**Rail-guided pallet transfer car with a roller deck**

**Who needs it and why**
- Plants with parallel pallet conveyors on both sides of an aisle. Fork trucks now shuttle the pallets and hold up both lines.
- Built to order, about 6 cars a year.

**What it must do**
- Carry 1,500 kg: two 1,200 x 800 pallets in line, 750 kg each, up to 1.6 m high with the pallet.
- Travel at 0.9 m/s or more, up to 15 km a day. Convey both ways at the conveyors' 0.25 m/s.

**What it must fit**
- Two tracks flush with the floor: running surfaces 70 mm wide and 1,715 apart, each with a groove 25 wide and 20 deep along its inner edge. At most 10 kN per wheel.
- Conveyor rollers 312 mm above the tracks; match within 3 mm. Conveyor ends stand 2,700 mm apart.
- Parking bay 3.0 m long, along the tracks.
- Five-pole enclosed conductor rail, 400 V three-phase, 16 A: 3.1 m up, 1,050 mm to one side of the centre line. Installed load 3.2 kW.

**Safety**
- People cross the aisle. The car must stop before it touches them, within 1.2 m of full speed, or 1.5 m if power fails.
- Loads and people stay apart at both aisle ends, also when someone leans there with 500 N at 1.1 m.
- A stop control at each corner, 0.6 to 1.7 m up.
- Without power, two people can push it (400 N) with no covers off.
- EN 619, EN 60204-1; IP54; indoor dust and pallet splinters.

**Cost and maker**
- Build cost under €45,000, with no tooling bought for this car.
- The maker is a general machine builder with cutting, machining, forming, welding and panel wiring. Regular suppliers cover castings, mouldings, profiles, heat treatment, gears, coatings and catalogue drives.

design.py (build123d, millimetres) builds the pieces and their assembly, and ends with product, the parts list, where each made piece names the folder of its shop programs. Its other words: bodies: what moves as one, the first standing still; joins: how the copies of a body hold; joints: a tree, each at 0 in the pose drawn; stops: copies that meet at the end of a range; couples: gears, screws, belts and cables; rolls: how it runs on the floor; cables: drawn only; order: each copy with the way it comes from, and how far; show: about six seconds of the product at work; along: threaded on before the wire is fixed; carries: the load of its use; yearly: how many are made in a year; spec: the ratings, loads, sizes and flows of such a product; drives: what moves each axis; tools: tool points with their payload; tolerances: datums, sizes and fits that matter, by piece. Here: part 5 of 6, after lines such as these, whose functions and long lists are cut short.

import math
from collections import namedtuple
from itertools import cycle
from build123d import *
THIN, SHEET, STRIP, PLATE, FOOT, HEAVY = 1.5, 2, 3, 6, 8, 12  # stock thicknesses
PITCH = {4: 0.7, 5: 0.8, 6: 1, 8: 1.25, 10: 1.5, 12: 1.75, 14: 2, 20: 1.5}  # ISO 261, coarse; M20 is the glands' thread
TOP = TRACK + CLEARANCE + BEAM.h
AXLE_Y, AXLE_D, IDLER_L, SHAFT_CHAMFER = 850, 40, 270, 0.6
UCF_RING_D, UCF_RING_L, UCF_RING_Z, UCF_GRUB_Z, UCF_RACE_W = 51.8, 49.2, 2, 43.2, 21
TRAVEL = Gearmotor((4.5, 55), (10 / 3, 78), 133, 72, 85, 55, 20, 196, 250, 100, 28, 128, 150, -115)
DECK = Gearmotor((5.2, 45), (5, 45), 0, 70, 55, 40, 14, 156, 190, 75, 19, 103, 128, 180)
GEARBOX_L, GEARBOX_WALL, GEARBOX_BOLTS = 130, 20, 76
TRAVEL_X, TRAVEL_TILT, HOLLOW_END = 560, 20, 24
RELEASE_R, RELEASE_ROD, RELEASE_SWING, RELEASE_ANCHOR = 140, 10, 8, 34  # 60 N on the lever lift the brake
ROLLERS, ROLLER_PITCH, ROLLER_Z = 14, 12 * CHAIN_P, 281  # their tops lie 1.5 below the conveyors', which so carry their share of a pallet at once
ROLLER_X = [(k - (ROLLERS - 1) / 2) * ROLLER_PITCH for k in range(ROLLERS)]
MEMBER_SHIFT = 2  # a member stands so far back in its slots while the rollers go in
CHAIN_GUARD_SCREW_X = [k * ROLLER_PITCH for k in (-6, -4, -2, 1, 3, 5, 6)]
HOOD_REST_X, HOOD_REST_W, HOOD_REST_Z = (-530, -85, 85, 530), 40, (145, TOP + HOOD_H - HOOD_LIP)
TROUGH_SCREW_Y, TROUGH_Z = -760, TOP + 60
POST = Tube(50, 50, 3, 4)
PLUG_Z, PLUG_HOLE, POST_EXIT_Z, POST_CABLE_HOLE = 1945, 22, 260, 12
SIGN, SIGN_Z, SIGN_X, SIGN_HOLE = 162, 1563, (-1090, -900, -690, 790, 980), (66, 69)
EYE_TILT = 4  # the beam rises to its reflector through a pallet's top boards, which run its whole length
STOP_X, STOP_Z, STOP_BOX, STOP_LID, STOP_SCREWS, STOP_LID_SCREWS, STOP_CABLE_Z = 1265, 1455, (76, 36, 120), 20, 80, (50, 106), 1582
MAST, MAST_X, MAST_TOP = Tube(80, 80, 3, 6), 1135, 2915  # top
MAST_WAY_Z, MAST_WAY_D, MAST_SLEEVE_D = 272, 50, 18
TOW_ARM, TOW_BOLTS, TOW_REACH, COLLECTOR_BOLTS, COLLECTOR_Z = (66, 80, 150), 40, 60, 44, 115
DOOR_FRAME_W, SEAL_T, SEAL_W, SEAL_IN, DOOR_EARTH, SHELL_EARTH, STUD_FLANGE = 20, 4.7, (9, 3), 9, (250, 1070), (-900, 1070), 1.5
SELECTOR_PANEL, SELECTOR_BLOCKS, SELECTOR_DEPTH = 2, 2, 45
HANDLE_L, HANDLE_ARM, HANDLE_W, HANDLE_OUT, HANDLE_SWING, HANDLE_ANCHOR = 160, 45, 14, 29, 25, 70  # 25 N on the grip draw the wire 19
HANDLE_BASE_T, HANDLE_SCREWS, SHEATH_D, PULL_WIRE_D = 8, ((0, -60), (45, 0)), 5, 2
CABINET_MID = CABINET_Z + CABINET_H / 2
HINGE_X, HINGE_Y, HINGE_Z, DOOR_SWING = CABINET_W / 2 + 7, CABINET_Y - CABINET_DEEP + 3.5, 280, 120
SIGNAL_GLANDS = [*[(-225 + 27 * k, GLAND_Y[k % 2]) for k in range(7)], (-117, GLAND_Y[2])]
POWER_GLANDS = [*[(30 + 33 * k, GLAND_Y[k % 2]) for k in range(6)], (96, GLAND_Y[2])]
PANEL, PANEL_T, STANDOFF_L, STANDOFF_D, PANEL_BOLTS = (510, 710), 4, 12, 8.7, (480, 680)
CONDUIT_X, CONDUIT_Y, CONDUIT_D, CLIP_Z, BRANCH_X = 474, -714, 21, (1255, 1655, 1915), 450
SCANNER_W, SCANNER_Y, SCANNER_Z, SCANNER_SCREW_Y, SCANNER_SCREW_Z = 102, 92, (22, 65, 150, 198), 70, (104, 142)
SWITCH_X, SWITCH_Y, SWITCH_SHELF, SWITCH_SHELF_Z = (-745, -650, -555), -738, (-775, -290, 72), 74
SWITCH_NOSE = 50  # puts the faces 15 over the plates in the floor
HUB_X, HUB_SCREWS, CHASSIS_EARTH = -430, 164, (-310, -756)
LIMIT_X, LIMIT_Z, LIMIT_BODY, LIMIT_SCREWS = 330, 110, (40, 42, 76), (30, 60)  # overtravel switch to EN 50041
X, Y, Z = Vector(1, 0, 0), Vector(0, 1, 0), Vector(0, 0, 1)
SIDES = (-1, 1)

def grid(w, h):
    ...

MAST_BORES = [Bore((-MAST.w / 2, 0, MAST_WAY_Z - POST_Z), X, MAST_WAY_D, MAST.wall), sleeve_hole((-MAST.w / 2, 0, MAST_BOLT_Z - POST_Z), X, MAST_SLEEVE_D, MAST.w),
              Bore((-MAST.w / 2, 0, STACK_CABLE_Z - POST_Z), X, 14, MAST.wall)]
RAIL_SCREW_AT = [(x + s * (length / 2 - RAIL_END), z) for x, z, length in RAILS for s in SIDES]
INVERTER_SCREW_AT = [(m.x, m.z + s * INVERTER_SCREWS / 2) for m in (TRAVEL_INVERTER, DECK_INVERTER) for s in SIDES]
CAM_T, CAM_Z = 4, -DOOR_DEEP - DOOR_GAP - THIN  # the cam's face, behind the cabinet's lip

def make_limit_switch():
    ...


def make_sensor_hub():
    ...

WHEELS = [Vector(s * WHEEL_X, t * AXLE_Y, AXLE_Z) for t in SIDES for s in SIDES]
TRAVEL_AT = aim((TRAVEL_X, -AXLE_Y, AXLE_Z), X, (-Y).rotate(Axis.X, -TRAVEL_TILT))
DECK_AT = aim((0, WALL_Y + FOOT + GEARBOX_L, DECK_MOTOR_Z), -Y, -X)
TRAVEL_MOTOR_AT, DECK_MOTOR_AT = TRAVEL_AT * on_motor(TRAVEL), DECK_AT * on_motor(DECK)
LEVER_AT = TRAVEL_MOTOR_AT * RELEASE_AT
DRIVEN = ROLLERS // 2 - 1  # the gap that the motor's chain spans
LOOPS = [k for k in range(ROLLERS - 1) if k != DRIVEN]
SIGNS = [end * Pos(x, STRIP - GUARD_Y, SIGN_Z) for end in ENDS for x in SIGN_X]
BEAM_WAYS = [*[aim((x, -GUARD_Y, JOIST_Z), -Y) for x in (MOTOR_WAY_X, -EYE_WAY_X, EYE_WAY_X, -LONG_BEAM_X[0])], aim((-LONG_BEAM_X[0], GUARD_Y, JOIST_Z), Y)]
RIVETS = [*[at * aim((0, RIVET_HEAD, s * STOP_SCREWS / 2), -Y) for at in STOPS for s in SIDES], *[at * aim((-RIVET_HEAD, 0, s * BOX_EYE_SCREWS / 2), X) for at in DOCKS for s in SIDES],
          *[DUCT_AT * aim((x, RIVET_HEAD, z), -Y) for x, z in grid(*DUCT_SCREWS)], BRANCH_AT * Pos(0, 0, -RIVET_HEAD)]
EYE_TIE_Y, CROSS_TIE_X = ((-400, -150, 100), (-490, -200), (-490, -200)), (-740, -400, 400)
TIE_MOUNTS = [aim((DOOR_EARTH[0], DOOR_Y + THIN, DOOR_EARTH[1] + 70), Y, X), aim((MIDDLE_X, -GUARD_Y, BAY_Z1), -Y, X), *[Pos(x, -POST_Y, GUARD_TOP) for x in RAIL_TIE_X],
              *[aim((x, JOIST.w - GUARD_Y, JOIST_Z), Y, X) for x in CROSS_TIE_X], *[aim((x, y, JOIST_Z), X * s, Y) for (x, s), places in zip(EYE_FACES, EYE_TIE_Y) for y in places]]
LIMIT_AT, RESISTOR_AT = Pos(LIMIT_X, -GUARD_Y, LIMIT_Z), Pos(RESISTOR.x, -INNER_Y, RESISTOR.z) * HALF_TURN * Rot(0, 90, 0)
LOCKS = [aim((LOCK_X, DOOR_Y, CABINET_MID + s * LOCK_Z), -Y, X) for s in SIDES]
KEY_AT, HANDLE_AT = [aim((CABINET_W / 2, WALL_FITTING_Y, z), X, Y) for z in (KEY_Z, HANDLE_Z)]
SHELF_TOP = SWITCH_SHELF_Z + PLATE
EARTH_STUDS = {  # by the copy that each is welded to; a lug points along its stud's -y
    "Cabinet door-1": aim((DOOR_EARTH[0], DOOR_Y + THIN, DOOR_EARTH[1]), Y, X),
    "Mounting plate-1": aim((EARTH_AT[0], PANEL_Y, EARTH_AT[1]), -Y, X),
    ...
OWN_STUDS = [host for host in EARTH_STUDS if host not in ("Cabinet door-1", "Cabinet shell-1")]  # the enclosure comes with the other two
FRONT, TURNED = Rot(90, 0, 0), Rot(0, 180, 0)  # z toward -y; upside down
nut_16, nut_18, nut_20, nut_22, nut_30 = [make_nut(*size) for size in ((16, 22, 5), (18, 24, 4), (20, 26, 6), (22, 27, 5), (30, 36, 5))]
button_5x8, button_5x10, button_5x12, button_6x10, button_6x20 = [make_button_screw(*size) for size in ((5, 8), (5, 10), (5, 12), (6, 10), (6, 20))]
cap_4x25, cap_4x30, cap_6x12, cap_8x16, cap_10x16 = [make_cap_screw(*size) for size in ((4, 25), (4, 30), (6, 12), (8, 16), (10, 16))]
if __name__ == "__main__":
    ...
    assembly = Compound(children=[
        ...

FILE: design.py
        *[Pos(x, SWITCH_Y, SWITCH_SHELF_Z) * TURNED * nut_30 for x in SWITCH_X],  # Position switch nut
        LIMIT_AT * make_limit_switch(),  # Overtravel switch-1
        *[LIMIT_AT * Pos(s * LIMIT_SCREWS[0] / 2, -6, s * LIMIT_SCREWS[1] / 2) * FRONT * button_5x12 for s in SIDES],  # Overtravel switch screw with thread lock
        Pos(HUB_X, SWITCH_Y, SHELF_TOP) * make_sensor_hub(),  # Sensor hub-1
        *[Pos(HUB_X + s * HUB_SCREWS / 2, SWITCH_Y, SHELF_TOP + 20) * cap_4x25 for s in SIDES],  # Hub screw
    ])


# ---------------------------------------------------------------- pieces

YELLOW, CHASSIS_GREY, MAST_GREY, CABINET_GREY = "#e3b505 paint", "#8e908a paint", "#b4b6aa paint", "#bfc2b8 paint"
S235, S355, DC01, GALVANISED = "mild steel S235", "structural steel S355", "steel DC01", "galvanised steel DX51D"


def made(material, finish, *names):
    return {name: {"folder": name.lower().replace(" ", "_"), "material": material, "finish": finish} for name in names}


def bought(what, material, finish, grams, *threads, **words):
    return {"bought": what, "material": material, "finish": finish, "grams": grams, **({"threads": list(threads)} if threads else {}), **words}


def standard(what, *names):
    return {name: {"bought": what, "finish": "zinc steel"} for name in names}


def thread(male, d, start, end, pitch=None):
    return {"male": male, "d": d, "pitch": pitch or PITCH[d], "from": list(start), "to": list(end)}


def tapped(d, at, along, depth, pitch=None):
    return thread(False, d, at, Vector(at) + along * depth, pitch)

def flange_bolts(d, length, grams, *names, grade=8.8, coat="zinc plated"):
    return {name: bought(f"hex flange bolt M{d} x {length}, class {grade}, {coat}, DIN 6921", f"steel, class {grade}", "zinc steel", grams, thread(True, d, (0, 0, 0), (0, 0, -length))) for name in names}


def flange_nuts(d, grams, *names):
    return {name: bought(f"serrated hex flange nut M{d}, zinc plated, DIN 6923", "steel", "zinc steel", grams, tapped(d, (0, 0, 0), Z, d)) for name in names}


def panel_nut(d, pitch, high, material, finish, grams):
    return bought(f"locknut M{d} x {pitch}", material, finish, grams, tapped(d, (0, 0, 0), Z, high, pitch))


def grommet(hole, wall, grams):
    return bought(f"rubber cable grommet for a hole of {hole} in a wall of {wall}", "rubber EPDM", "black rubber", grams, flexible=True)


def gland(what, d, grams):
    return bought(what, "pa6", "#a9ab9f plastic", grams, thread(True, d, (0, 0, 0), (0, 0, -8), 1.5))


TRAVEL_UNIT = "shaft-mounted helical gearbox 15:1 with induction motor 2.2 kW 1430 rpm 400 V, brake 7 N m with hand release, and multiturn absolute safety encoder"
DECK_UNIT = "inline helical gearbox 26:1 with induction motor 0.75 kW 1400 rpm 400 V and brake 5 N m"
BUSH = "bonded rubber bush 12 x 45 x 60/64, 3 kN radial"
ENCLOSURE = "sheet steel wall enclosure 600 x 800 x 250, IP66, with cut-outs to order"
ENCLOSURE_DOOR = ENCLOSURE + ", its door"
UCF = "four-bolt flange ball bearing UCF208, bore 40, sealed, 29.6 kN, with a reamed dowel hole and a dowel slot to order"
ROLLER_BEARING = "deep groove ball bearing 6205-2RS C3, 25 x 52 x 15, sealed on both sides, 14 kN"
SCANNER = "safety laser scanner, 270 degrees, 3 m field, PL d, 24 V 6 W"
SPOT = "blue LED spot lamp 24 V 8 W on its fork"
STACK = "LED stack light 57 mm, red, amber and green, 24 V 3 W"
STATION = "control station lid with emergency stop button 22 mm, 2 NC, and lit reset button 24 V"
LOCK, HANDLE = "quarter-turn enclosure lock, double bit", "red and yellow padlockable isolator handle 64 x 64 with gasket, IP65"
KEY_SWITCH = "panel key switch 22 mm, 2 positions, maintained, 1 NO + 1 NC"
PULL_HANDLE = "remote hand lever for a brake release, with gasket and 1.5 m Bowden cable, 20 mm pull"
GEARBOX_THREADS = [tapped(8, (x, y, GEARBOX_L), -Z, 16) for x, y in grid(GEARBOX_BOLTS, GEARBOX_BOLTS)]
STUD_THREAD = thread(True, 5, (0, 0, STUD_FLANGE), (0, 0, 10))
MOTOR_BLUE = "#51677d paint"

PIECES = {
    **made(S355, CHASSIS_GREY, "End beam", "Side beam", "Cross beam", "Long beam"),
    **made(S235, CHASSIS_GREY, "Deck pad", "Wheel plate", "Scraper bar", "Hood post", "Hood rest", "Mast pad", "Motor wall", "Jack lug", "Torque lug", "Switch shelf", "Load eye bracket",
           "Deck side member", "Axle cradle", "Torque arm", "Torque eye"),
    **made("rubber NBR", "black rubber", "Track scraper"),
    **made(S235, "zinc steel", "Scraper clamp", "Roller tube", "Towing arm", "Motor plate", "Mounting plate"),
    **made(S235, CHASSIS_GREY, "Chain tray", "Lower comb", "Well floor"),
    **made(S355, "zinc steel", "Twin sprocket", "Bearing cup"),
    **made("steel C45", "steel", "Wheel", "Idler axle", "Shaft coupling", "Roller axle", "Motor sprocket"),
    **made("alloy steel 42CrMo4", "steel", "Left drive shaft", "Right drive shaft"),
    **made(S235, "zinc steel", "Wheel sleeve", "Axle sleeve"),
    **made(S235, YELLOW, "Front hood", "Rear hood", "Left hood end", "Right hood end", "Chain guard", "Chain comb", "Chain guard end", "Chain guard cheek"),
    **made(S355, YELLOW, "Middle foot", "Corner foot"),
    **made(S235, YELLOW, "Left side cover", "Right side cover", "Left corner post", "Right corner post", "Cabinet post", "Middle post", "Front top rail", "Rear top rail", "Duct rail", "Lower rail", "Apron", "Eye apron", "Duct apron",
           "Bolt sleeve", "Level strip", "Upright strip", "Bar sleeve", "Cabinet boss", "Eye plate", "Top corner plate", "Reflector plate", "Tie", "Tube cap", "Tie plate",
           "Lower carrier bar", "Upper carrier bar", "Cage back", "Cage cheek", "Cage hoop", "Top hoop", "Cage rib", "Scanner lug"),
    **made(S235, MAST_GREY, "Mast", "Mast sleeve", "Mast foot", "Mast cap", "Lamp shelf", "Shelf gusset", "Mast lug"),
    **made(DC01, CABINET_GREY, "Cage lid"),
    **made(GALVANISED, "zinc steel", "Cable trough"),
    **made(DC01, "#8b8f84 paint", "Cable duct", "Duct lid"),
    **made(GALVANISED, "zinc steel", "Cable bridge"),
    **made(S235, YELLOW, "Cable cap"),

    "Locking assembly": bought("self-centring cone clamping bush (locking assembly) 40 x 65 x 45 with eight clamp screws, 900 N m", "steel C45", "blackened steel", 700),
    "Bearing dowel": bought("pull dowel pin 8 m6 x 30 with inside thread, hardened and ground, ISO 8735", "bearing steel 100Cr6", "bright steel", 10),
    "Coupling key": bought("parallel key DIN6885 A 12 x 8 x 40, steel C45", "steel C45", "steel", 28),
    "Gearbox key": bought("parallel key DIN6885 A 12 x 8 x 100, steel C45", "steel C45", "steel", 73),
    "Sprocket key": bought("parallel key DIN6885 A 8 x 7 x 50, steel C45", "steel C45", "steel", 21),
    "Wheel bearing housing": bought(UCF, "cast iron", "green paint", 1280),
    "Wheel bearing outer ring": bought(UCF, "bearing steel 100Cr6", "bright steel", 340),
    "Wheel bearing inner ring": bought(UCF, "bearing steel 100Cr6", "bright steel", 280, tapped(8, (UCF_RING_D / 2, 0, UCF_GRUB_Z), -X, (UCF_RING_D - AXLE_D) / 2)),
    "Travel gearbox housing": bought(TRAVEL_UNIT, "cast iron", MOTOR_BLUE, 15000, *GEARBOX_THREADS),
    "Travel gearbox output": bought(TRAVEL_UNIT, "case-hardening steel 16MnCr5", "steel", 3700, tapped(8, (TRAVEL.journal / 2, 0, GEARBOX_L + HOLLOW_END - 8), -X, (TRAVEL.journal - AXLE_D) / 2)),
    "Travel gearbox layshaft": bought(TRAVEL_UNIT, "case-hardening steel 16MnCr5", "steel", 1900),
    "Travel motor stator": bought(TRAVEL_UNIT, "aluminium", MOTOR_BLUE, 17000),
    "Travel motor rotor": bought(TRAVEL_UNIT, "steel", "steel", 8000),
    "Travel brake": bought(TRAVEL_UNIT, "steel", "blackened steel", 3600),
    "Travel brake lever": bought(TRAVEL_UNIT, "steel", "zinc steel", 130),
    "Travel motor cowl": bought(TRAVEL_UNIT, "steel", MOTOR_BLUE, 800),
    "Travel encoder": bought(TRAVEL_UNIT, "aluminium", "black paint", 300),
    "Deck gearbox housing": bought(DECK_UNIT, "aluminium", MOTOR_BLUE, 4500, *GEARBOX_THREADS),
    "Deck gearbox output": bought(DECK_UNIT, "case-hardening steel 16MnCr5", "steel", 1500),
    "Deck gearbox layshaft": bought(DECK_UNIT, "case-hardening steel 16MnCr5", "steel", 1100),
    "Deck motor stator": bought(DECK_UNIT, "aluminium", MOTOR_BLUE, 7000),
    "Deck motor rotor": bought(DECK_UNIT, "steel", "steel", 3000),
    "Deck brake": bought(DECK_UNIT, "steel", "blackened steel", 2000),
    "Deck motor cowl": bought(DECK_UNIT, "steel", MOTOR_BLUE, 500),
    "Torque bush shell": bought(BUSH, "steel", "blackened steel", 127),
    "Torque bush": bought(BUSH, "rubber NR", "black rubber", 57),
    "Torque bush core": bought(BUSH, "steel", "blackened steel", 188),
    "Roller bearing outer ring": bought(ROLLER_BEARING, "bearing steel 100Cr6", "bright steel", 85),
    "Roller bearing inner ring": bought(ROLLER_BEARING, "bearing steel 100Cr6", "bright steel", 45),
    "Circlip": bought("bore circlip DIN 472 52 x 2, groove 55 x 2.15", "spring steel", "blackened spring steel", 9, flexible=True),
    "Roller chain": bought("roller chain ISO 606 10B-1, 40 links with joining link", "steel", "grey steel", 600),
    "Drive chain": bought("roller chain ISO 606 10B-1, 50 links with joining link", "steel", "grey steel", 750),
    "Mesh panel": bought("welded wire mesh 30 x 30 x 3, cut to size", S235, YELLOW, 4600),
    "Safety sign": bought("safety sign 162 x 162, rigid PVC", "PVC", "#dcdfd8 plastic", 36),
    "Door sign": bought("self-adhesive safety sign A4, rigid PVC", "PVC", "white plastic", 85),
    "Door badge": bought("self-adhesive label holder 22 x 22", "ABS", "#d5d8d2 plastic", 1),
    "Warning label": bought("self-adhesive warning label 260 x 65", "PVC", "white plastic", 7),
    "Rating plate": bought("self-adhesive rating plate 75 x 125", "aluminium", "aluminium", 20),
    "Isolator label": bought("self-adhesive warning label 60 x 105", "PVC", "white plastic", 3),
    "Reflector": bought("prism reflector 52 x 62 with two screw holes", "acrylic", "#c9cdd0 plastic", 22),
    "Cable tie": bought("cable tie 2.5 x 100, nylon, 80 N", "pa66", "natural white nylon", 0.3, flexible=True),
    "Tie mount": bought("self-adhesive cable tie mount 28 x 28", "ABS", "white plastic", 2),
    "Conduit clip": bought("self-adhesive conduit clip 21", "pa66", "natural white nylon", 2),
    "Conduit branch": bought("conduit junction box 21 to 3 x 10 with terminal block, 24 V", "pa6", "black plastic", 35),
    "Conduit elbow": bought("rubber elbow grommet for conduit 10, for a hole of 10 in a wall of 3", "rubber EPDM", "black rubber", 3, flexible=True),
    "Hole plug": bought("hole plug 22 mm, flat head 26.5, panel 0.8 to 3.2", "pa66", "black plastic", 1.6),
    "Current collector": bought("current collector trolley for an enclosed conductor rail, with sprung towing link, 5 poles, two of them earth, 400 V 25 A", "pa6", "#3a3d40 plastic", 1100, *[tapped(8, (0, s * COLLECTOR_BOLTS / 2, 0), -X, 22) for s in SIDES]),
    "Stack light base": bought(STACK, "PC", "black plastic", 120, thread(True, 20, (0, 0, 0), (0, 0, -PLATE - 9), 1.5)),
    "Stack light green": bought(STACK, "PC", "#12a04a plastic", 45),
    "Stack light amber": bought(STACK, "PC", "#ffa514 plastic", 45),
    "Stack light red": bought(STACK, "PC", "#c8200f plastic", 45),
    "Stack light cap": bought(STACK, "PC", "black plastic", 12),
    "Front spot lamp": bought(SPOT, "aluminium", "#9a98a0 paint", 520),
    "Rear spot lamp": bought(SPOT, "aluminium", "black paint", 520),
    "Spot lamp lens": bought(SPOT, "PC", "#3f62ff plastic", 40),
    "Spot lamp fork": bought(SPOT, "stainless steel 304", "stainless steel", 90, thread(True, 8, (0, 0, -30), (0, 0, -POST.h - 14))),
    "Horn": bought("signal horn with trumpet, 24 V 4 W, 92 dB", "ABS", "#9aa09c plastic", 220),
    "Stop box": bought("enclosure base 76 x 120 with gland", "PC", "#4b4d50 plastic", 100, *[tapped(4, (x, -STOP_BOX[1], z), Y, 14) for x, z in grid(*STOP_LID_SCREWS)]),
    "Stop box lid": bought(STATION, "PC", "#c4c4b8 plastic", 70),
    "Stop contact block": bought(STATION, "pa6", "black plastic", 40),
    "Stop legend": bought(STATION, "PC", "#f0d000 plastic", 3),
    "Emergency stop button": bought(STATION, "pa6", "#c01818 plastic", 35),
    "Reset button": bought(STATION, "PC", "#ff7a10 plastic", 14),
    "Safety scanner body": bought(SCANNER, "aluminium", "#d9a000 paint", 850, *[tapped(5, (s * SCANNER_W / 2, -SCANNER_SCREW_Y, z), -s * X, 10) for s in SIDES for z in SCANNER_SCREW_Z]),
    "Safety scanner window": bought(SCANNER, "PC", "black plastic", 150),
    "Safety scanner plug": bought(SCANNER, "PC", "black plastic", 200),
    "Deck edge eye": bought("retro-reflective photo-eye M18, 24 V, with angled M12 plug", "PBT", "black plastic", 45, thread(True, 18, (0, 0, 0), (0, 0, -25), 1)),
    "Docking eye": bought("photo-eye 20 x 44 x 72, side view, 24 V, M12 plug", "PC", "#a81810 plastic", 60),
    "Load eye": bought("diffuse photo-eye 20 x 44 x 72, end view, beam of 20 degrees, range 300, 24 V, M12 plug", "PC", "#a81810 plastic", 60),
    "Position switch": bought("inductive proximity switch M30, 22 mm range, 24 V, M12 plug", "brass", "nickel", 130, thread(True, 30, (0, 0, 0), (0, 0, -SWITCH_NOSE), 1.5)),
    "Overtravel switch": bought("limit switch EN 50041 with roller plunger, 2 NC with positive opening, 24 V", "zinc", "#3a3d40 paint", 260),
    "Sensor hub": bought("sensor distribution box, 10 x M12, 24 V", "PBT", "#e08a10 plastic", 250),
    "Cabinet shell": bought(ENCLOSURE, DC01, CABINET_GREY, 13200),
    "Hinge pin half": bought(ENCLOSURE, S235, CABINET_GREY, 45),
    "Standoff": bought(ENCLOSURE, "steel", "zinc steel", 3, tapped(6, (0, 0, STANDOFF_L), -Z, STANDOFF_L)),
    "Shell earth stud": bought(ENCLOSURE, S235, "copper", 3, STUD_THREAD),
    "Cabinet door": bought(ENCLOSURE_DOOR, DC01, CABINET_GREY, 6750),
    "Hinge eye half": bought(ENCLOSURE_DOOR, S235, CABINET_GREY, 32),
    "Door seal": bought(ENCLOSURE_DOOR, "foam", "black rubber", 12),
    "Door earth stud": bought(ENCLOSURE_DOOR, S235, "copper", 3, STUD_THREAD),
    "Lock housing": bought(LOCK, "zinc", "black paint", 45, thread(True, 22, (0, 0, 0), (0, 0, -20), 1.5)),
    "Lock spindle": bought(LOCK, "zinc", "chrome", 14, tapped(4, (0, 0, CAM_Z - CAM_T + 0.2), Z, 11.8)),
    "Lock cam": bought("cam 40 mm with lead-in ramps, for a quarter-turn lock", "steel", "zinc steel", 24),
    "Isolator switch": bought("switch-disconnector, 3 poles, 400 V 25 A", "pa6", "black plastic", 130, thread(True, 22, (0, 0, 0), (0, 0, 8), 1.5)),
    "Isolator plate": bought(HANDLE, "PC", "#e6b800 plastic", 40, tapped(22, (0, 0, 0), Z, 9, 1.5)),
    "Isolator knob": bought(HANDLE, "PC", "#b01810 plastic", 22),
    "Back-off switch head": bought(KEY_SWITCH, "pa6", "black plastic", 12, thread(True, 22, (0, 0, -THIN), (0, 0, -16), 1.5)),
    "Back-off switch lock": bought(KEY_SWITCH, "zinc alloy", "chrome", 24),
    "Back-off switch nut": bought(KEY_SWITCH, "pa6", "grey plastic", 2.5, tapped(22, (0, 0, -SELECTOR_PANEL), -Z, 5, 1.5)),
    "Back-off switch contacts": bought(KEY_SWITCH, "pa6", "grey plastic", 31),
    "Release handle base": bought(PULL_HANDLE, "aluminium", "black paint", 230, *[tapped(5, (x, y, 0), Z, HANDLE_BASE_T) for x, y in HANDLE_SCREWS]),
    "Release handle": bought(PULL_HANDLE, "aluminium", "#b01810 paint", 115),
    "Filter fan": bought("snap-in filter fan 150 x 150 with finger guard and gasket, IP54, 24 V 5 W, 55 m3/h", "ABS", "#bfc2b8 plastic", 420),
    "Outlet filter": bought("snap-in outlet filter 150 x 150 with gasket, IP54", "ABS", "#bfc2b8 plastic", 160),
    "Signal gland": gland("cable gland M16 x 1.5, cable 4.5 to 10 mm, nylon, IP68", 16, 8),
    **{name: gland("cable gland M20 x 1.5, cable 7 to 13 mm, nylon, IP68", 20, 13) for name in ("Power gland", "Mast gland", "Motor wall gland")},
    "Conduit gland": gland("conduit gland M32 x 1.5 for corrugated conduit 21, nylon", 32, 30),
    "Signal gland nut": panel_nut(16, 1.5, 5, "pa6", "#a9ab9f plastic", 1.4),
    "Power gland nut": panel_nut(20, 1.5, 6, "pa6", "#a9ab9f plastic", 2),
    "Stack light nut": panel_nut(20, 1.5, 6, "pa6", "black plastic", 2),
    "Conduit gland nut": panel_nut(32, 1.5, 6, "pa6", "#a9ab9f plastic", 4),
    "Edge eye nut": panel_nut(18, 1, 4, "brass", "nickel", 8),
    "Lock nut": panel_nut(22, 1.5, 5, "steel", "zinc steel", 10),
    "Position switch nut": panel_nut(30, 1.5, 5, "brass", "nickel", 18),
    "Post grommet": grommet(POST_CABLE_HOLE, POST.wall, 0.8),
    "Cable way liner": bought("rigid PVC conduit 32 to EN 61386, cut to length", "PVC", "grey plastic", 22),
    "Trough post": bought("steel spacer bolt M6, 60 long with a stud of 10, zinc plated", "steel", "zinc steel", 40,
                          thread(True, 6, (0, 0, -1.5), (0, 0, -10)), tapped(6, (0, 0, TROUGH_Z - TOP), -Z, 12)),
    "Rivet nut": bought("blind rivet nut M4, reduced head, sheet 0.5-3, steel", "steel", "zinc steel", 1.1, tapped(4, (0, 0, -5.5), -Z, 4.5)),
    "Hinge clip": {"bought": "DIN6799 5", "finish": "blackened spring steel", "flexible": True},
    "Mast grommet": grommet(MAST_WAY_D, MAST.wall, 3),
    "Stack cable grommet": grommet(MAST_BORES[2].d, MAST.wall, 1),
    "Antenna": bought("WLAN puck antenna 2.4 and 5 GHz, stud M16", "PC", "black plastic", 45, thread(True, 16, (0, 0, 0), (0, 0, -10), 1.5)),
    "Antenna nut": panel_nut(16, 1.5, 5, "brass", "nickel", 7),
    "Earth stud": bought("earthing weld stud M5 x 10 with flange 14", S235, "copper", 3, STUD_THREAD),
    "Mounting rail": bought("top-hat rail EN 60715 35 x 7.5, cut to 460", "steel", "zinc steel", 160),
    "Short mounting rail": bought("top-hat rail EN 60715 35 x 7.5, cut to 250", "steel", "zinc steel", 87),
    "Main breaker": bought("circuit breaker, 3 poles, C16, 400 V", "pa6", "#e4e4dc plastic", 350),
    "Control breaker": bought("circuit breaker, 2 poles, C4, 400 V", "pa6", "#e4e4dc plastic", 240),
    "Travel breaker": bought("circuit breaker, 3 poles, C10, 400 V", "pa6", "#e4e4dc plastic", 350),
    "Deck breaker": bought("circuit breaker, 3 poles, C6, 400 V", "pa6", "#e4e4dc plastic", 350),
    "Brake fuse": bought("rail fuse holder, 2 poles, with fuses 10 x 38 gG 1 A, 400 V", "pa6", "#e4e4dc plastic", 130),
    "Circuit protector": bought("electronic circuit breaker 24 V, 8 channels of 3 A", "pa6", "#e4e4dc plastic", 200),
    "Safety contactor": bought("safety contactor, 3 poles, 400 V 18 A, coil 24 V with suppressor", "pa6", "#55585c plastic", 500),
    "Power supply": bought("rail power supply 400 V to 24 V 10 A 240 W", "aluminium", "aluminium", 950),
    "Radio client": bought("industrial WLAN client 24 V 5 W", "aluminium", "#3d5a66 paint", 400),
    "PLC": bought("programmable controller 24 V 12 W, 24 inputs, 16 outputs", "PC", "#4d565e plastic", 560),
    "Safety controller": bought("safety controller PL e with speed, ramp and direction monitor and delayed outputs, 24 V 6 W", "PC", "#f0c800 plastic", 380),
    "Brake relay": bought("brake rectifier with relay, 400 V 1.5 A, coil 24 V", "pa6", "#e08a10 plastic", 90),
    "Terminal strip": bought("rail terminal strip, 36 triple-level terminals, 108 poles, 2.5 mm2, 24 V", "pa66", "#9a9c9a plastic", 680),
    "Power terminal strip": bought("rail terminal strip, 22 poles, 4 mm2, 800 V 32 A", "pa66", "#9a9c9a plastic", 265),
    "Supply terminal block": bought("rail terminal block, 5 poles, 6 mm2, 800 V 41 A, with end plates and warning cover", "pa66", "#e6b800 plastic", 110),
    "Travel inverter": bought("frequency inverter 2.2 kW 400 V 5.6 A, 11 A peak, with safe stop 1, safe torque off, brake output and 24 V back-up", "PC", "#2f3338 plastic", 1900),
    "Deck inverter": bought("frequency inverter 0.75 kW 400 V 2.4 A, 4.8 A peak, with safe stop 1, safe torque off, brake output and 24 V back-up", "PC", "#2f3338 plastic", 1300),
    "Braking resistor": bought("braking resistor 100 ohm 200 W with thermal cut-out, IP65", "aluminium", "aluminium", 600),
    "Earth lug": bought("ring terminal M5, 6 mm2", "copper", "tin", 3),

    **standard("CLINCH M4", "Clinch nut"),
    **standard("ISO7380 M4x6", "Duct lid screw with thread lock", "Panel screw with nylon patch"),
    **standard("ISO7380 M4x8", "Cage lid screw with thread lock", "Horn screw", "Reflector screw with nylon patch", "Resistor screw with thread lock"),
    **standard("ISO7380 M4x10", "Cam screw with thread lock"),
    **standard("ISO7380 M4x12", "Duct screw with thread lock"),
    **standard("ISO7380 M4x16", "Stop box screw"),
    **standard("ISO7380 M5x8", "Chain guard screw with thread lock", "Handle screw with thread lock"),
    **standard("ISO7380 M5x10", "Scanner screw with thread lock"),
    **standard("ISO7380 M5x12", "Overtravel switch screw with thread lock"),
    **standard("ISO7380 M6x10", "Trough screw with thread lock", "Bridge screw with thread lock", "Side cover screw with thread lock", "Hood screw with thread lock", "Mounting plate screw with thread lock"),
    **standard("ISO7380 M6x20", "Scraper screw with thread lock"),
    **standard("ISO10642 M8x100", "Carrier bar screw"),
    **standard("ISO4762 M4x25", "Stop lid screw", "Load eye screw", "Hub screw"),
    **standard("ISO4762 M4x30", "Docking eye screw", "Branch screw"),
    **standard("ISO4762 M6x12", "Cage bolt with thread lock"),
    **standard("ISO4762 M8x16", "Cabinet bolt with thread lock"),
    **standard("ISO4762 M10x16", "Deck bolt with thread lock"),
    **standard("ISO4017 M10x50", "Jack screw"),
    **standard("ISO4032 M10", "Jack nut"),
    **standard("ISO7040 M12", "Torque pin nut"),
    **standard("ISO4017 M10x100", "Mast bolt"),
    **standard("ISO4017 M14x30", "Bearing bolt with thread lock"),
    **standard("ISO4026 M6x8", "Sprocket set screw"),
    **standard("ISO4026 M8x8", "Grub screw", "Coupling grub screw"),
    **flange_bolts(8, 16, 14, "Towing arm bolt"),
    **flange_bolts(8, 20, 15, "Deck gearbox bolt", "Motor plate bolt"),
    # On bare steel each grips with 2.7 kN; the peak torque asks 1.44 kN, and the spigot takes the arm's side force
    **flange_bolts(8, 20, 15, "Torque arm bolt", grade=10.9, coat="zinc flake, with thread lock"),
    **flange_bolts(8, 25, 17, "Collector bolt"),
    **flange_bolts(8, 70, 34, "Top rail bolt"),
    **flange_bolts(10, 20, 27, "Hood bolt", "Foot bolt", "Mast foot bolt"),
    **flange_bolts(12, 25, 45, "Axle bolt"),
    **flange_bolts(12, 100, 110, "Torque pin bolt"),
    **flange_nuts(5, 2, "Earth nut"),
    **flange_nuts(8, 7, "Top rail nut", "Carrier bar nut"),
    **flange_nuts(10, 12, "Mast nut"),
}


# ---------------------------------------------------------------- bodies, joints and joins

def copies(name, *numbers):
    """One number: that many copies from the first. A list: those copies."""
    return [f"{name}-{k}" for k in (range(1, numbers[0] + 1) if isinstance(numbers[0], int) else numbers[0])]


def wheel_set(k):
    """What turns with wheel k."""
    pair = (2 * k - 1, 2 * k)
    return [f"Wheel-{k}", f"Locking assembly-{k}", f"Wheel sleeve-{k}", *copies("Wheel bearing inner ring", pair), *copies("Grub screw", pair)]


def hinge(name, moves, at, axis, on="frame", **words):
    return {"name": name, "type": "hinge", "on": on, "moves": moves, "at": list(at), "axis": list(axis), **words}


def gearing(name, joint, unit):
    return [{"follows": f"{joint} layshaft", "drive": joint, "ratio": -unit.second[0], "between": [f"{name} gearbox layshaft-1", f"{name} gearbox output-1"], "unit": True},
            {"follows": f"{joint} rotor", "drive": f"{joint} layshaft", "ratio": -unit.first[0], "between": [f"{name} motor rotor-1", f"{name} gearbox layshaft-1"], "unit": True}]


def point(place, x=0, y=0, z=0):
    return (place * Pos(x, y, z)).position


EACH_ROLLER = range(1, ROLLERS + 1)
LOCK_NAMES = ("lower lock", "upper lock")
SHELL = ["Cabinet shell-1", "Shell earth stud-1", *copies("Hinge pin half", 2), *copies("Standoff", 4)]
DOOR = ["Cabinet door-1", "Door seal-1", "Door earth stud-1", *copies("Hinge eye half", 2)]
BODIES = {
    "frame": ["End beam-1"],
    "front axle": ["Right drive shaft-1", "Left drive shaft-1", "Shaft coupling-1", *copies("Coupling key", 2), *copies("Coupling grub screw", 2),
                   *wheel_set(1), *wheel_set(2), "Gearbox key-1", "Grub screw-9", "Travel gearbox output-1"],
    "left idler": ["Idler axle-1", *wheel_set(3)],
    "right idler": ["Idler axle-2", *wheel_set(4)],
    "travel layshaft": ["Travel gearbox layshaft-1"],
    "travel rotor": ["Travel motor rotor-1"],
    "brake lever": ["Travel brake lever-1"],
    "release handle": ["Release handle-1"],
    "back-off key": ["Back-off switch lock-1"],
    "deck shaft": ["Deck gearbox output-1", "Sprocket key-1", "Motor sprocket-1", "Sprocket set screw-1"],
    "deck layshaft": ["Deck gearbox layshaft-1"],
    "deck rotor": ["Deck motor rotor-1"],
    **{f"roller {k}": [f"Roller tube-{k}", f"Twin sprocket-{k}", f"Bearing cup-{k}", *copies("Roller bearing outer ring", (2 * k - 1, 2 * k)), *copies("Circlip", (2 * k - 1, 2 * k))] for k in EACH_ROLLER},
    "door": [*DOOR, "Earth lug-1", "Earth nut-1", "Tie mount-1", "Door sign-1", "Door badge-1", *copies("Lock housing", 2), *copies("Lock nut", 2)],
    **{name: [f"Lock spindle-{k}", f"Lock cam-{k}", f"Cam screw with thread lock-{k}"] for k, name in enumerate(LOCK_NAMES, 1)},
}
JOINTS = [
    hinge("travel", "front axle", WHEELS[0], X),
    hinge("left idler", "left idler", WHEELS[2], X),
    hinge("right idler", "right idler", WHEELS[3], X),
    hinge("travel layshaft", "travel layshaft", point(TRAVEL_AT, TRAVEL.second[1]), X),
    hinge("travel rotor", "travel rotor", point(TRAVEL_MOTOR_AT), X),
    hinge("deck", "deck shaft", point(DECK_AT, z=GEARBOX_L), Y),
    hinge("deck layshaft", "deck layshaft", point(DECK_AT, DECK.second[1]), Y),
    hinge("deck rotor", "deck rotor", point(DECK_MOTOR_AT), Y),
    *[hinge(f"roller {k}", f"roller {k}", (x, 0, ROLLER_Z), Y) for k, x in enumerate(ROLLER_X, 1)],
    hinge("door", "door", (HINGE_X, HINGE_Y, CABINET_MID), Z, range=[0, DOOR_SWING], after={name: 90 for name in LOCK_NAMES}),
    *[hinge(name, name, point(at), Y, on="door", range=[0, 90], holds_by=[f"Lock cam-{k}", "Cabinet shell-1"]) for k, (name, at) in enumerate(zip(LOCK_NAMES, LOCKS), 1)],
    hinge("back-off key", "back-off key", point(KEY_AT), X, range=[-90, 0], holds_by=["Back-off switch lock-1", "Back-off switch head-1"]),
    hinge("release handle", "release handle", point(HANDLE_AT, z=HANDLE_OUT), X, range=[0, HANDLE_SWING], holds_by="hand"),
    hinge("brake lever", "brake lever", point(LEVER_AT), point(LEVER_AT, y=1) - point(LEVER_AT), range=[0, RELEASE_SWING]),
]
COUPLES = [
    *gearing("Travel", "travel", TRAVEL),
    *gearing("Deck", "deck", DECK),
    {"follows": "brake lever", "drive": "release handle", "ratio": RELEASE_SWING / HANDLE_SWING, "cable": True},
    *[{"follows": f"roller {k}", "drive": "deck", "between": [f"Twin sprocket-{k}", "Motor sprocket-1"], "belt": "Drive chain-1"} for k in (DRIVEN + 1, DRIVEN + 2)],
    *[{"follows": f"roller {k}", "drive": f"roller {k + 1}", "between": [f"Twin sprocket-{k}", f"Twin sprocket-{k + 1}"], "belt": f"Roller chain-{k}"} for k in range(DRIVEN, 0, -1)],
    *[{"follows": f"roller {k}", "drive": f"roller {k - 1}", "between": [f"Twin sprocket-{k}", f"Twin sprocket-{k - 1}"], "belt": f"Roller chain-{k - 2}"} for k in range(DRIVEN + 3, ROLLERS + 1)],
]

Guard = namedtuple("Guard", "posts top rails sleeves aprons")
GUARDS = [Guard(["Left corner post-1", "Cabinet post-1", "Cabinet post-2", "Right corner post-1"], "Front top rail-1", ["Lower rail-1", "Duct rail-1", "Lower rail-2"], copies("Bolt sleeve", range(5, 11)), ["Eye apron-1", "Duct apron-1", "Eye apron-2"]),
          Guard(["Left corner post-2", "Middle post-1", "Middle post-2", "Right corner post-2"], "Rear top rail-1", copies("Lower rail", (3, 4, 5)), copies("Bolt sleeve", range(11, 16)), copies("Apron", 3))]
HOODS, CARRIER_BARS = ("Front hood-1", "Rear hood-1"), ("Lower carrier bar-1", "Upper carrier bar-1")
RAIL_DEVICES = {"Short mounting rail-1": ["Main breaker-1", "Control breaker-1", *copies("Safety contactor", 2)],
                "Short mounting rail-2": [*copies("Brake fuse", 2), *copies("Brake relay", 2), "Deck breaker-1", "Travel breaker-1"],
                "Mounting rail-1": ["Power supply-1", "Circuit protector-1", "Safety controller-1", "PLC-1", "Radio client-1"],
                "Mounting rail-2": ["Terminal strip-1", "Power terminal strip-1", "Supply terminal block-1"]}
EYE_BEAMS, WHEEL_SHAFTS = copies("Long beam", (3, 1, 2)), ("Left drive shaft-1", "Right drive shaft-1", *copies("Idler axle", 2))
BEARING_PLATES = copies("Wheel plate", (1, 2, 3, 4, 8, 7, 6, 5))
BAR_CAPS = (copies("Tube cap", (5, 6)), ["Tube cap-7", "Cable cap-1"])


def nth(name, count, n):
    """The copies of set n (from 0), where each set has that many."""
    return copies(name, range(n * count + 1, n * count + count + 1))


def guard_feet(e):
    corner, middle = nth("Corner foot", 2, e), nth("Middle foot", 2, e)
    return [corner[0], *middle, corner[1]]


def guard_welds(e):
    guard = GUARDS[e]
    seams = [*[(sleeve, guard.top) for sleeve in guard.sleeves], *[(post, guard.top) for post in guard.posts], *zip(guard.posts, guard_feet(e))]
    for b, rail in enumerate(guard.rails):
        posts, level, upright = guard.posts[b:b + 2], nth("Level strip", 2, 3 * e + b), nth("Upright strip", 2, 3 * e + b)
        seams += [*[(rail, post) for post in posts], *[(guard.aprons[b], piece) for piece in (rail, *posts)], *zip(level, (rail, guard.top)), *zip(upright, posts), *[(f"Mesh panel-{3 * e + b + 1}", strip) for strip in level + upright]]
    return seams


def cage_welds(e):
    back, cheeks, hoops = f"Cage back-{e + 1}", nth("Cage cheek", 2, e), [*nth("Cage hoop", 4, e), f"Top hoop-{e + 1}"]
    return [*[(back, piece) for piece in cheeks + nth("Scanner lug", 2, e)], *[(ring, cheek) for ring in hoops for cheek in cheeks],
            *[(rib, ring) for k, rib in enumerate(nth("Cage rib", 3, e), 1) for ring in hoops[k:k + 2]]]


WELDS = [  # MIG fillets and butts; sleeves, hoods and chain guard are TIG welded and ground flush, and the earth studs are stud welded, and masked.
    *[(f"{beam}-{e}", f"Side beam-{s}") for beam in ("End beam", "Cross beam") for e in (1, 2) for s in (1, 2)],
    *[(beam, f"Cross beam-{e}") for beam in copies("Long beam", 4) for e in (1, 2)],
    *[(f"Deck pad-{e}", f"Cross beam-{e}") for e in (1, 2)],
    *[(plate, f"{beam}-{e + 1}") for e in (0, 1) for plate in nth("Wheel plate", 4, e) for beam in ("End beam", "Cross beam")],
    *zip(copies("Hood post", 8), copies("Wheel plate", 8)), *[(f"Scraper bar-{n + 1}", plate) for n in range(4) for plate in nth("Wheel plate", 2, n)],
    ("Mast pad-1", "Deck pad-1"), ("Mast pad-1", "Side beam-2"), ("Motor wall-1", "Long beam-1"), ("Motor wall-1", "Long beam-2"),
    ("Jack lug-1", "Motor wall-1"), ("Torque lug-1", "Cross beam-1"), ("Switch shelf-1", "Cross beam-1"), ("Load eye bracket-1", EYE_BEAMS[0]),
    *[(rest, f"Cross beam-{e + 1}") for e in (0, 1) for rest in nth("Hood rest", len(HOOD_REST_X), e)], ("Torque arm-1", "Torque eye-1"), *zip(copies("Axle cradle", 2), copies("Deck side member", 2)),
    *[(f"Roller tube-{k}", f"{end}-{k}") for k in EACH_ROLLER for end in ("Twin sprocket", "Bearing cup")],
    *[(f"Chain tray-{s}", piece) for s in (1, 2) for piece in (f"Long beam-{s}", f"Long beam-{s + 2}", "Lower comb-1")], *[("Lower comb-1", beam) for beam in copies("Long beam", 4)],
    *[("Well floor-1", piece) for piece in ("Long beam-1", "Long beam-2", "Motor wall-1")],
    *[("Chain guard-1", piece) for piece in ("Chain comb-1", *copies("Chain guard end", 2))],
    *[(f"Chain guard end-{s}", piece) for s in (1, 2) for piece in ("Chain comb-1", f"Chain guard cheek-{s}")], *[(skin, f"{hand} hood end-{e}") for e, skin in enumerate(HOODS, 1) for hand in ("Left", "Right")],
    *guard_welds(0), *guard_welds(1), *cage_welds(0), *cage_welds(1),
    *zip(copies("Eye plate", 2), copies("Lower rail", 2)), *zip(copies("Reflector plate", 2), copies("Lower rail", (5, 3))),
    *[(sleeve, f"Cabinet post-{s + 1}") for s in (0, 1) for sleeve in nth("Bolt sleeve", 2, s)],
    *[(bar, cap) for bar, caps in zip(CARRIER_BARS, BAR_CAPS) for cap in caps],
    *[(bar, piece) for n, bar in enumerate(CARRIER_BARS) for piece in nth("Bar sleeve", 2, n) + nth("Cabinet boss", 2, n)],
    *[(plate, "Front top rail-1") for plate in copies("Top corner plate", 2)],
    *[(f"Tie-{s + 1}", piece) for s in (0, 1) for piece in nth("Tube cap", 2, s) + nth("Tie plate", 2, s)],
    *[("Mast-1", piece) for piece in ("Mast sleeve-1", "Mast foot-1", "Mast cap-1", "Lamp shelf-1", "Shelf gusset-1")], ("Lamp shelf-1", "Shelf gusset-1"),
    *zip(OWN_STUDS, copies("Earth stud", len(OWN_STUDS))),
    *[("Cabinet shell-1", piece) for piece in SHELL[1:4]], *[("Cabinet door-1", piece) for piece in DOOR[2:]],  # as the enclosure comes
]
GLUED = [*[("Front hood-1", piece) for piece in (*copies("Warning label", 2), "Rating plate-1")], ("Cabinet shell-1", "Isolator label-1"),
         *[("Cabinet door-1", piece) for piece in ("Door seal-1", "Door sign-1", "Door badge-1")],
         *[(clip, "Upright strip-5") for clip in copies("Conduit clip", len(CLIP_Z))],
         *zip(copies("Tie mount", len(TIE_MOUNTS)), ("Cabinet door-1", *["Front top rail-1"] * 3, *["Cross beam-1"] * 3, *[beam for beam, places in zip(EYE_BEAMS, EYE_TIE_Y) for _ in places])),
         *zip(copies("Cable way liner", len(BEAM_WAYS)), (*["Cross beam-1"] * 4, "Cross beam-2"))]
RIVETED = list(zip(copies("Rivet nut", len(RIVETS)), [*[post for guard in (*GUARDS, GUARDS[0]) for post in guard.posts[::3] for _ in SIDES], *["Duct rail-1"] * 4, "Front top rail-1"]))
PRESSED = [*[(f"Roller bearing outer ring-{2 * k - s}", f"{seat}-{k}") for k in EACH_ROLLER for s, seat in ((1, "Twin sprocket"), (0, "Bearing cup"))],
           *[(pin, plate) for n, plate in enumerate(BEARING_PLATES) for pin in nth("Bearing dowel", 2, n)],
           ("Torque bush shell-1", "Torque eye-1"), ("Conduit elbow-1", "Cable cap-1"), *[(standoff, "Cabinet shell-1") for standoff in copies("Standoff", 4)], *[(nut, "Cable duct-1") for nut in copies("Clinch nut", 4)]]
CLAMPED = [(f"Locking assembly-{k}", piece) for k, shaft in enumerate(WHEEL_SHAFTS, 1) for piece in (shaft, f"Wheel-{k}")]
SNAPPED = [*[(device, rail) for rail, row in RAIL_DEVICES.items() for device in row], ("Filter fan-1", "Cabinet shell-1"), ("Outlet filter-1", "Cabinet shell-1"),
           *zip(copies("Hole plug", 4), [guard.posts[k] for guard in GUARDS for k in (0, 3)])]
TIED = [(tie, piece) for n in range(len(SIGNS)) for tie in nth("Cable tie", 4, n) for piece in (f"Safety sign-{n + 1}", f"Mesh panel-{3 * (n // 5) + (1 if SIGN_X[n % 5] < 0 else 3)}")]
JOINS = [[a, b, how] for pairs, how in ((WELDS, "weld"), (GLUED, "glue"), (PRESSED, "press"), (CLAMPED, "clamp"), (RIVETED, "crimp"), (SNAPPED, "snap"), (TIED, "tie")) for a, b in pairs]


# ---------------------------------------------------------------- order of assembly

def put(names, way=None, travel=0):
    return {"put": [names] if isinstance(names, str) else list(names), **({"from": list(way), "travel": travel} if way is not None else {})}


def put_by(names, *moves):
    return {**put(names), "path": [list(move) for move in moves]}


def group(name, *steps):
    return {"group": name, "steps": list(steps)}


def both(name, count, way, travel, first=0):
    """The front set from that way, and the rear set from the opposite end."""
    return [put(nth(name, count, first), way, travel), put(nth(name, count, first + 1), way.rotate(Axis.Z, 180), travel)]


def unit_of(name, *more):
    return [f"{name} {part}-1" for part in ("gearbox housing", "gearbox output", "gearbox layshaft", "motor stator", "motor rotor", "brake", "motor cowl", *more)]


def bearing(n):
    return [f"Wheel bearing {part}-{n}" for part in ("housing", "outer ring", "inner ring")]


def wheel_steps(k, out):
    """Onto the shaft's end, from the inside outward."""
    inner, outer = (2 * k - 1, 2 * k)[::out]
    way = X * out
    return [put(bearing(inner), way, 290), put(f"Grub screw-{inner}", Z, 15), put(f"Wheel sleeve-{k}", way, 230), put(f"Wheel-{k}", way, 200), put(f"Locking assembly-{k}", way, 180),
            put(bearing(outer), way, 80), put(f"Grub screw-{outer}", Z, 15)]


def out_of(host):
    return point(EARTH_STUDS[host], z=1) - point(EARTH_STUDS[host])


def stud_on(host):
    return put(f"Earth stud-{OWN_STUDS.index(host) + 1}", out_of(host), 15)


def earthed(*hosts):
    """The lug and the nut on each one's stud."""
    return [put(f"Earth {part}-{list(EARTH_STUDS).index(host) + 1}", out_of(host), 12) for host in hosts for part in ("lug", "nut")]

def roller_steps(k):
    steps = [put(f"Roller tube-{k}"), put(f"Twin sprocket-{k}", -Y, 30), put(f"Bearing cup-{k}", Y, 40), put(f"Roller axle-{k}", Y, 1220)]
    for n, way in ((2 * k - 1, -Y), (2 * k, Y)):
        steps += [put([f"Roller bearing outer ring-{n}", f"Roller bearing inner ring-{n}"], way, 50), put(f"Circlip-{n}", way, 40), put(f"Axle sleeve-{n}", way, 40)]
    return steps


def guard_steps(e, *fittings):
    guard, out = GUARDS[e], Y * (2 * e - 1)
    return [put(guard.top), put(guard.sleeves, Z, 60), put(guard.posts, -Z, 60), put(guard.rails, out, 60), put(guard_feet(e), -Z, 20), put(guard.aprons, out, 20), put(nth("Level strip", 6, e), out, 20),
            put(nth("Upright strip", 6, e), out, 20), put(nth("Mesh panel", 3, e), -out, 60), *fittings]


def cage_steps(e):
    out, hoops = Y * (2 * e - 1), [*nth("Cage hoop", 4, e), f"Top hoop-{e + 1}"]
    return [put(f"Cage back-{e + 1}"), put(nth("Scanner lug", 2, e), out, 20), put(nth("Cage cheek", 2, e), out, 20), put(hoops, out, 100), put(nth("Cage rib", 3, e), out, 30)]


def stop_steps(e):
    out = Y * (2 * e - 1)
    ways = nth("Post grommet", 4, e)
    return [put(ways[::2], out, 10), put(ways[1], -X * SIDES[e], 10), put(ways[3], X * SIDES[e], 10), put(nth("Stop box", 2, e), out, 30), put(nth("Stop box screw", 4, e), out, 50),
            *[put([f"{part}-{n}" for part in ("Stop box lid", "Stop contact block", "Stop legend", "Emergency stop button", "Reset button")], out, 45) for n in (2 * e + 1, 2 * e + 2)],
            put(nth("Stop lid screw", 8, e), out, 40), put(nth("Hole plug", 2, e), out, 20)]


def end_steps(e):
    """Scanner, lamp, signs and hood of one end."""
    out, n = Y * (2 * e - 1), e + 1
    side = X * (1 - 2 * e)
    return [group(f"cage {n}", *cage_steps(e)), put(f"@cage {n}", out, 30), put(nth("Cage bolt with thread lock", 4, e), out, 30),
            put([f"Safety scanner {part}-{n}" for part in ("body", "window", "plug")], Z, 220),
            put(nth("Scanner screw with thread lock", 2, 2 * e), -side, 15), put(nth("Scanner screw with thread lock", 2, 2 * e + 1), side, 15),
            put([("Front spot lamp-1", "Rear spot lamp-1")[e], f"Spot lamp lens-{n}", f"Spot lamp fork-{n}"], Z, 80), put_by(f"Top rail nut-{10 + e}", -Z * 20, -out * 60),
            put(nth("Safety sign", 5, e), out, 20), {**put(nth("Cable tie", 20, e)), "in_place": "tied"},
            group(f"hood {n}", put(HOODS[e]), put(f"Left hood end-{n}", -side, 20), put(f"Right hood end-{n}", side, 20)),
            put_by(f"@hood {n}", Z * 60, out * 500), put(nth("Hood screw with thread lock", 8, e), Z, 20), put(nth("Hood bolt", 4, e), Z, 30),
            put(f"Cage lid-{n}", Z, 20), put(nth("Cage lid screw with thread lock", 4, e), Z, 20)]


CHASSIS_STUDS = ("Switch shelf-1", "Side beam-2", "Cross beam-1", "Cross beam-2", "Deck pad-1")
ORDER = [
    put("Cross beam-1"), put(copies("Long beam", 4), Y, 50), put("Cross beam-2", Y, 50), put("Side beam-1", -X, 50), put("Side beam-2", X, 50),
    *both("End beam", 1, -Y, 100), put("Motor wall-1", Z, 160), put("Jack lug-1", Z, 20), put(copies("Deck pad", 2), Z, 30), put(copies("Wheel plate", 8), Z, 170), put(copies("Hood post", 8), Z, 20),
    put(["Mast pad-1", "Torque lug-1", "Load eye bracket-1"], Z, 140), put("Switch shelf-1", Z, 140), put(copies("Scraper bar", 4), Z, 140), *both("Hood rest", len(HOOD_REST_X), -Y, 20),
    put("Well floor-1", -Z, 30), put(copies("Chain tray", 2), Z, 30), put("Lower comb-1", Z, 50), *map(stud_on, CHASSIS_STUDS),
    *both("Track scraper", 2, -Y, 20), *both("Scraper clamp", 2, -Y, 20), *both("Scraper screw with thread lock", 4, -Y, 25),
    put_by(copies("Cable way liner", 4), -Y * 110, Z * 200), put("Cable way liner-5", Y, 90), put("Motor wall gland-1", Y, 25),
    put(copies("Tie mount", (5, 6, 7)), Y, 10), put(copies("Tie mount", (8, 9, 10, 13, 14)), X, 10), put(copies("Tie mount", (11, 12)), -X, 10),
    put(copies("Position switch", 3), Z, 60), put(copies("Position switch nut", 3), -Z, 50), put("Sensor hub-1", Z, 30), put(copies("Hub screw", 2), Z, 35),
    *earthed(*CHASSIS_STUDS),
    *[step for n, way in enumerate((-X, X, -X)) for step in (put(f"Load eye-{n + 1}", way, 20), put(nth("Load eye screw", 2, n), way, 35))],
    put("Overtravel switch-1", -Y, 20), put(copies("Overtravel switch screw with thread lock", 2), -Y, 55), put("Braking resistor-1", Y, 20), put(copies("Resistor screw with thread lock", 2), Y, 15),

    group("torque arm", put("Torque arm-1"), put("Torque eye-1", X, 40), put(["Torque bush shell-1", "Torque bush-1", "Torque bush core-1"], X, 70)),
    group("travel gearmotor", put(unit_of("Travel", "encoder", "brake lever")), put("@torque arm", X, 60), put(copies("Torque arm bolt", 4), X, 30)),
    group("left shaft", put("Left drive shaft-1"), put("Coupling key-1", Z, 20), *wheel_steps(1, -1)),
    group("front axle", put("Right drive shaft-1"), put(["Gearbox key-1", "Coupling key-2"], Z, 20), put("@travel gearmotor", X, 850), put("Grub screw-9", point(TRAVEL_AT, 1) - point(TRAVEL_AT), 15),
          *wheel_steps(2, 1), put("Shaft coupling-1", -X, 60), put("@left shaft", -X, 60), put(copies("Coupling grub screw", 2), Z, 15)),
    group("left idler", put("Idler axle-1"), *wheel_steps(3, -1)),
    group("right idler", put("Idler axle-2"), *wheel_steps(4, 1)),
    *[put(f"@{name}", Z, 340) for name in ("front axle", "left idler", "right idler")],
    *[put([pin for n in range(side, 8, 2) for pin in nth("Bearing dowel", 2, n)], X * SIDES[side], 35) for side in (0, 1)],
    *[put_by([bolt for n in range(side, 8, 2) for bolt in nth("Bearing bolt with thread lock", 2, 2 * n + row)], X * 35 * SIDES[side], Z * 60 * SIDES[row]) for side in (0, 1) for row in (0, 1)],
    put("Torque pin bolt-1", -X, 105), put("Torque pin nut-1", X, 28), put(copies("Trough post", 8), Z, 20), put(copies("Cable trough", 4), Z, 80), put(copies("Trough screw with thread lock", 8), Z, 40),
    put(copies("Cable bridge", 2), Z, 130), put(copies("Bridge screw with thread lock", 8), Z, 20),

    group("deck gearmotor", put(unit_of("Deck")), put("Sprocket key-1", Z, 15), put("Motor plate-1", -Y, 70), put(copies("Deck gearbox bolt", 4), -Y, 70),
          put("Motor sprocket-1", -Y, 65), put("Sprocket set screw-1", Z, 20)),
    group("jack", put("Jack screw-1"), put("Jack nut-1", -Z, 35)),
    put_by("@deck gearmotor", Y * 110, Z * 200), *[put_by(f"Motor plate bolt-{n}", Y * 35, X * 85 * s, Z * 200) for n, s in zip((1, 3), SIDES)], put("@jack", Z, 30),
    *[step for n, s in enumerate(SIDES, 1) for step in (group(f"member {n}", put(f"Deck side member-{n}"), put(f"Axle cradle-{n}", Y * -s, 20)), put(f"@member {n}", Z, 30))],
    put_by(nth("Deck bolt with thread lock", 6, 0), Z * 20, -Y * 40),
    # The rear member stands back while the rollers are laid in their cradles; the axles' bolts draw it up, and it is bolted down where it then stands
    *[step for k in EACH_ROLLER for step in (group(f"roller {k}", *roller_steps(k)), {**put(f"@roller {k}", Z, 100), "aside": {name: [0, MEMBER_SHIFT, 0] for name in ("Deck side member-2", "Axle cradle-2")}})],
    put(copies("Axle bolt", range(1, 2 * ROLLERS, 2)), -Y, 30), put(copies("Axle bolt", range(2, 2 * ROLLERS + 1, 2)), Y, 30), put_by(nth("Deck bolt with thread lock", 6, 1), Z * 20, Y * 40),
    {**put(["Drive chain-1", *copies("Roller chain", len(LOOPS))]), "in_place": "opened"},
    *[put_by(f"Motor plate bolt-{n}", Y * 35, X * 85 * s, Z * 200) for n, s in zip((2, 4), SIDES)],  # once the jack screw has drawn the chain taut
    group("chain guard", put("Chain guard-1"), put("Chain comb-1", -Z, 20), *both("Chain guard end", 1, -X, 50), put(copies("Chain guard cheek", 2), -Y, 20)), put("@chain guard", Z, 160),
    put(copies("Chain guard screw with thread lock", len(CHAIN_GUARD_SCREW_X)), Z, 20),
    put("Left side cover-1", -X, 25), put("Right side cover-1", X, 25), *both("Side cover screw with thread lock", 8, -X, 20),

    group("front guard", *guard_steps(0, put(copies("Eye plate", 2) + copies("Top corner plate", 2), Y, 20), put(copies("Bolt sleeve", 4), -Y, 60), stud_on("Cabinet post-2"))),
    group("rear guard", *guard_steps(1, put(copies("Reflector plate", 2), -Y, 20), stud_on("Middle post-2"))),
    put("@front guard", Z, 150), put("@rear guard", Z, 150), *[put_by(nth("Foot bolt", 8, e), Z * 30, Y * 60 * SIDES[e]) for e in (0, 1)],
    *[step for s in (0, 1) for step in (group(f"tie {s + 1}", put(f"Tie-{s + 1}"), *both("Tube cap", 1, -Y, 10, 2 * s), put(nth("Tie plate", 2, s), -Z, 10)), put(f"@tie {s + 1}", Z, 20))],
    group("mast", put("Mast-1"), put("Mast sleeve-1", -X, 90), put("Mast foot-1", -Z, 20), put("Mast cap-1", Z, 20), put("Lamp shelf-1", -X, 20), put("Shelf gusset-1", -Z, 20), stud_on("Mast-1"),
          put(["Mast grommet-1", "Stack cable grommet-1"], -X, 10), put("Mast gland-1", Z, 15)),
    put_by("@mast", Z * 10, -Y * 150), put(copies("Mast foot bolt", 4), Z, 30), put("Mast lug-1", X, 30), put(copies("Top rail bolt", 9), Z, 80), put(copies("Top rail nut", 9), -Z, 25),
    put("Mast bolt-1", -X, 110), put("Mast nut-1", X, 25), put("Towing arm-1", Z, 20), put(copies("Towing arm bolt", 2), Z, 25),
    put("Current collector-1", -X, 20), put(copies("Collector bolt", 2), X, 25),
    put([f"Stack light {part}-1" for part in ("base", "green", "amber", "red", "cap")], Z, 30), put("Stack light nut-1", -Z, 20),
    *earthed("Cabinet post-2", "Middle post-2", "Mast-1"),

    *both("Rivet nut", 4, -Y, 15), *both("Rivet nut", 2, -X, 15, 4), put(nth("Rivet nut", 4, 3), -Y, 15), put(f"Rivet nut-{len(RIVETS)}", Z, 15),
    *[step for n, bar in enumerate(CARRIER_BARS) for step in (
        group(f"bar {n + 1}", put(bar), put(nth("Bar sleeve", 2, n) + nth("Cabinet boss", 2, n), Y, 50), *[put(cap, X * s, 10) for cap, s in zip(BAR_CAPS[n], SIDES)]), put(f"@bar {n + 1}", -Y, 20))],
    put(copies("Carrier bar screw", 4), -Y, 110), put(copies("Carrier bar nut", 4), Y, 20),
    group("panel", put("Mounting plate-1"), stud_on("Mounting plate-1"), *earthed("Mounting plate-1"), put([*RAIL_DEVICES, "Travel inverter-1", "Deck inverter-1"], -Y, 20),
          put(copies("Panel screw with nylon patch", len(RAIL_SCREW_AT + INVERTER_SCREW_AT)), -Y, 20), put([device for row in RAIL_DEVICES.values() for device in row], -Y, 20)),
    group("cabinet", put(SHELL), *[put_by(f"Earth {part}-3", -X * 40, -Y * 120) for part in ("lug", "nut")], put("Isolator label-1", -X, 10),
          put(["Release handle base-1", "Release handle-1"], X, 20), put_by(copies("Handle screw with thread lock", 2), -X * 40, -Y * 220),
          put([*copies("Signal gland", len(SIGNAL_GLANDS)), *copies("Power gland", len(POWER_GLANDS)), "Conduit gland-1"], -Z, 20),
          put([*copies("Signal gland nut", len(SIGNAL_GLANDS)), *copies("Power gland nut", len(POWER_GLANDS)), "Conduit gland nut-1"], Z, 15)),
    put("@cabinet", -Y, 30), put(copies("Cabinet bolt with thread lock", 4), -Y, 25), put("@panel", -Y, 260), put(copies("Mounting plate screw with thread lock", 4), -Y, 20),
    put_by("Isolator switch-1", X * 40, -Y * 150), put(["Isolator plate-1", "Isolator knob-1"], -X, 20), put("Filter fan-1", -X, 70), put("Outlet filter-1", X, 35),
    put("Antenna-1", X, 20), put_by("Antenna nut-1", -X * 45, -Y * 170),
    put(["Back-off switch head-1", "Back-off switch lock-1"], X, 25), put_by("Back-off switch nut-1", -X * 40, -Y * 190), put_by("Back-off switch contacts-1", -X * 20, -Y * 190),
    group("door", put(DOOR), put("Earth lug-1", Y, 25), put("Earth nut-1", Y, 25), put("Tie mount-1", Y, 30), put(["Door sign-1", "Door badge-1"], -Y, 10),
          *[put([f"Lock housing-{k}", f"Lock spindle-{k}"], -Y, 40) for k in (1, 2)], put(copies("Lock nut", 2), Y, 35), put(copies("Lock cam", 2), Y, 15), put(copies("Cam screw with thread lock", 2), Y, 15)),
    put_by("@door", Z * 36, X * 16, -Y * 60), put(copies("Hinge clip", 2), X, 15),
    group("duct", put("Cable duct-1"), stud_on("Cable duct-1"), *both("Clinch nut", 2, X, 10), *earthed("Cable duct-1")), put("@duct", -Y, 20), put(copies("Duct screw with thread lock", 4), -Y, 20),
    put("Duct lid-1", -Y, 40), *both("Duct lid screw with thread lock", 2, -X, 15),
    put("Horn-1", -Y, 20), put(copies("Horn screw", 2), -Y, 15), put([*copies("Conduit clip", len(CLIP_Z)), "Tie mount-2"], -Y, 20), put("Conduit elbow-1", X, 15),
    put(["Conduit branch-1", *copies("Tie mount", (3, 4))], Z, 20), put("Branch screw-1", Z, 40),
    put(copies("Deck edge eye", 2), -Y.rotate(Axis.X, EYE_TILT), 40), put(copies("Edge eye nut", 2), Y.rotate(Axis.X, EYE_TILT), 35),
    put(copies("Reflector", 2), -Y, 10), put(copies("Reflector screw with nylon patch", 4), -Y, 15), *both("Docking eye", 1, -X, 20), *both("Docking eye screw", 2, -X, 40),
    *stop_steps(0), *stop_steps(1), *end_steps(0), *end_steps(1),
    put([*copies("Warning label", 2), "Rating plate-1"], Z, 20),
]
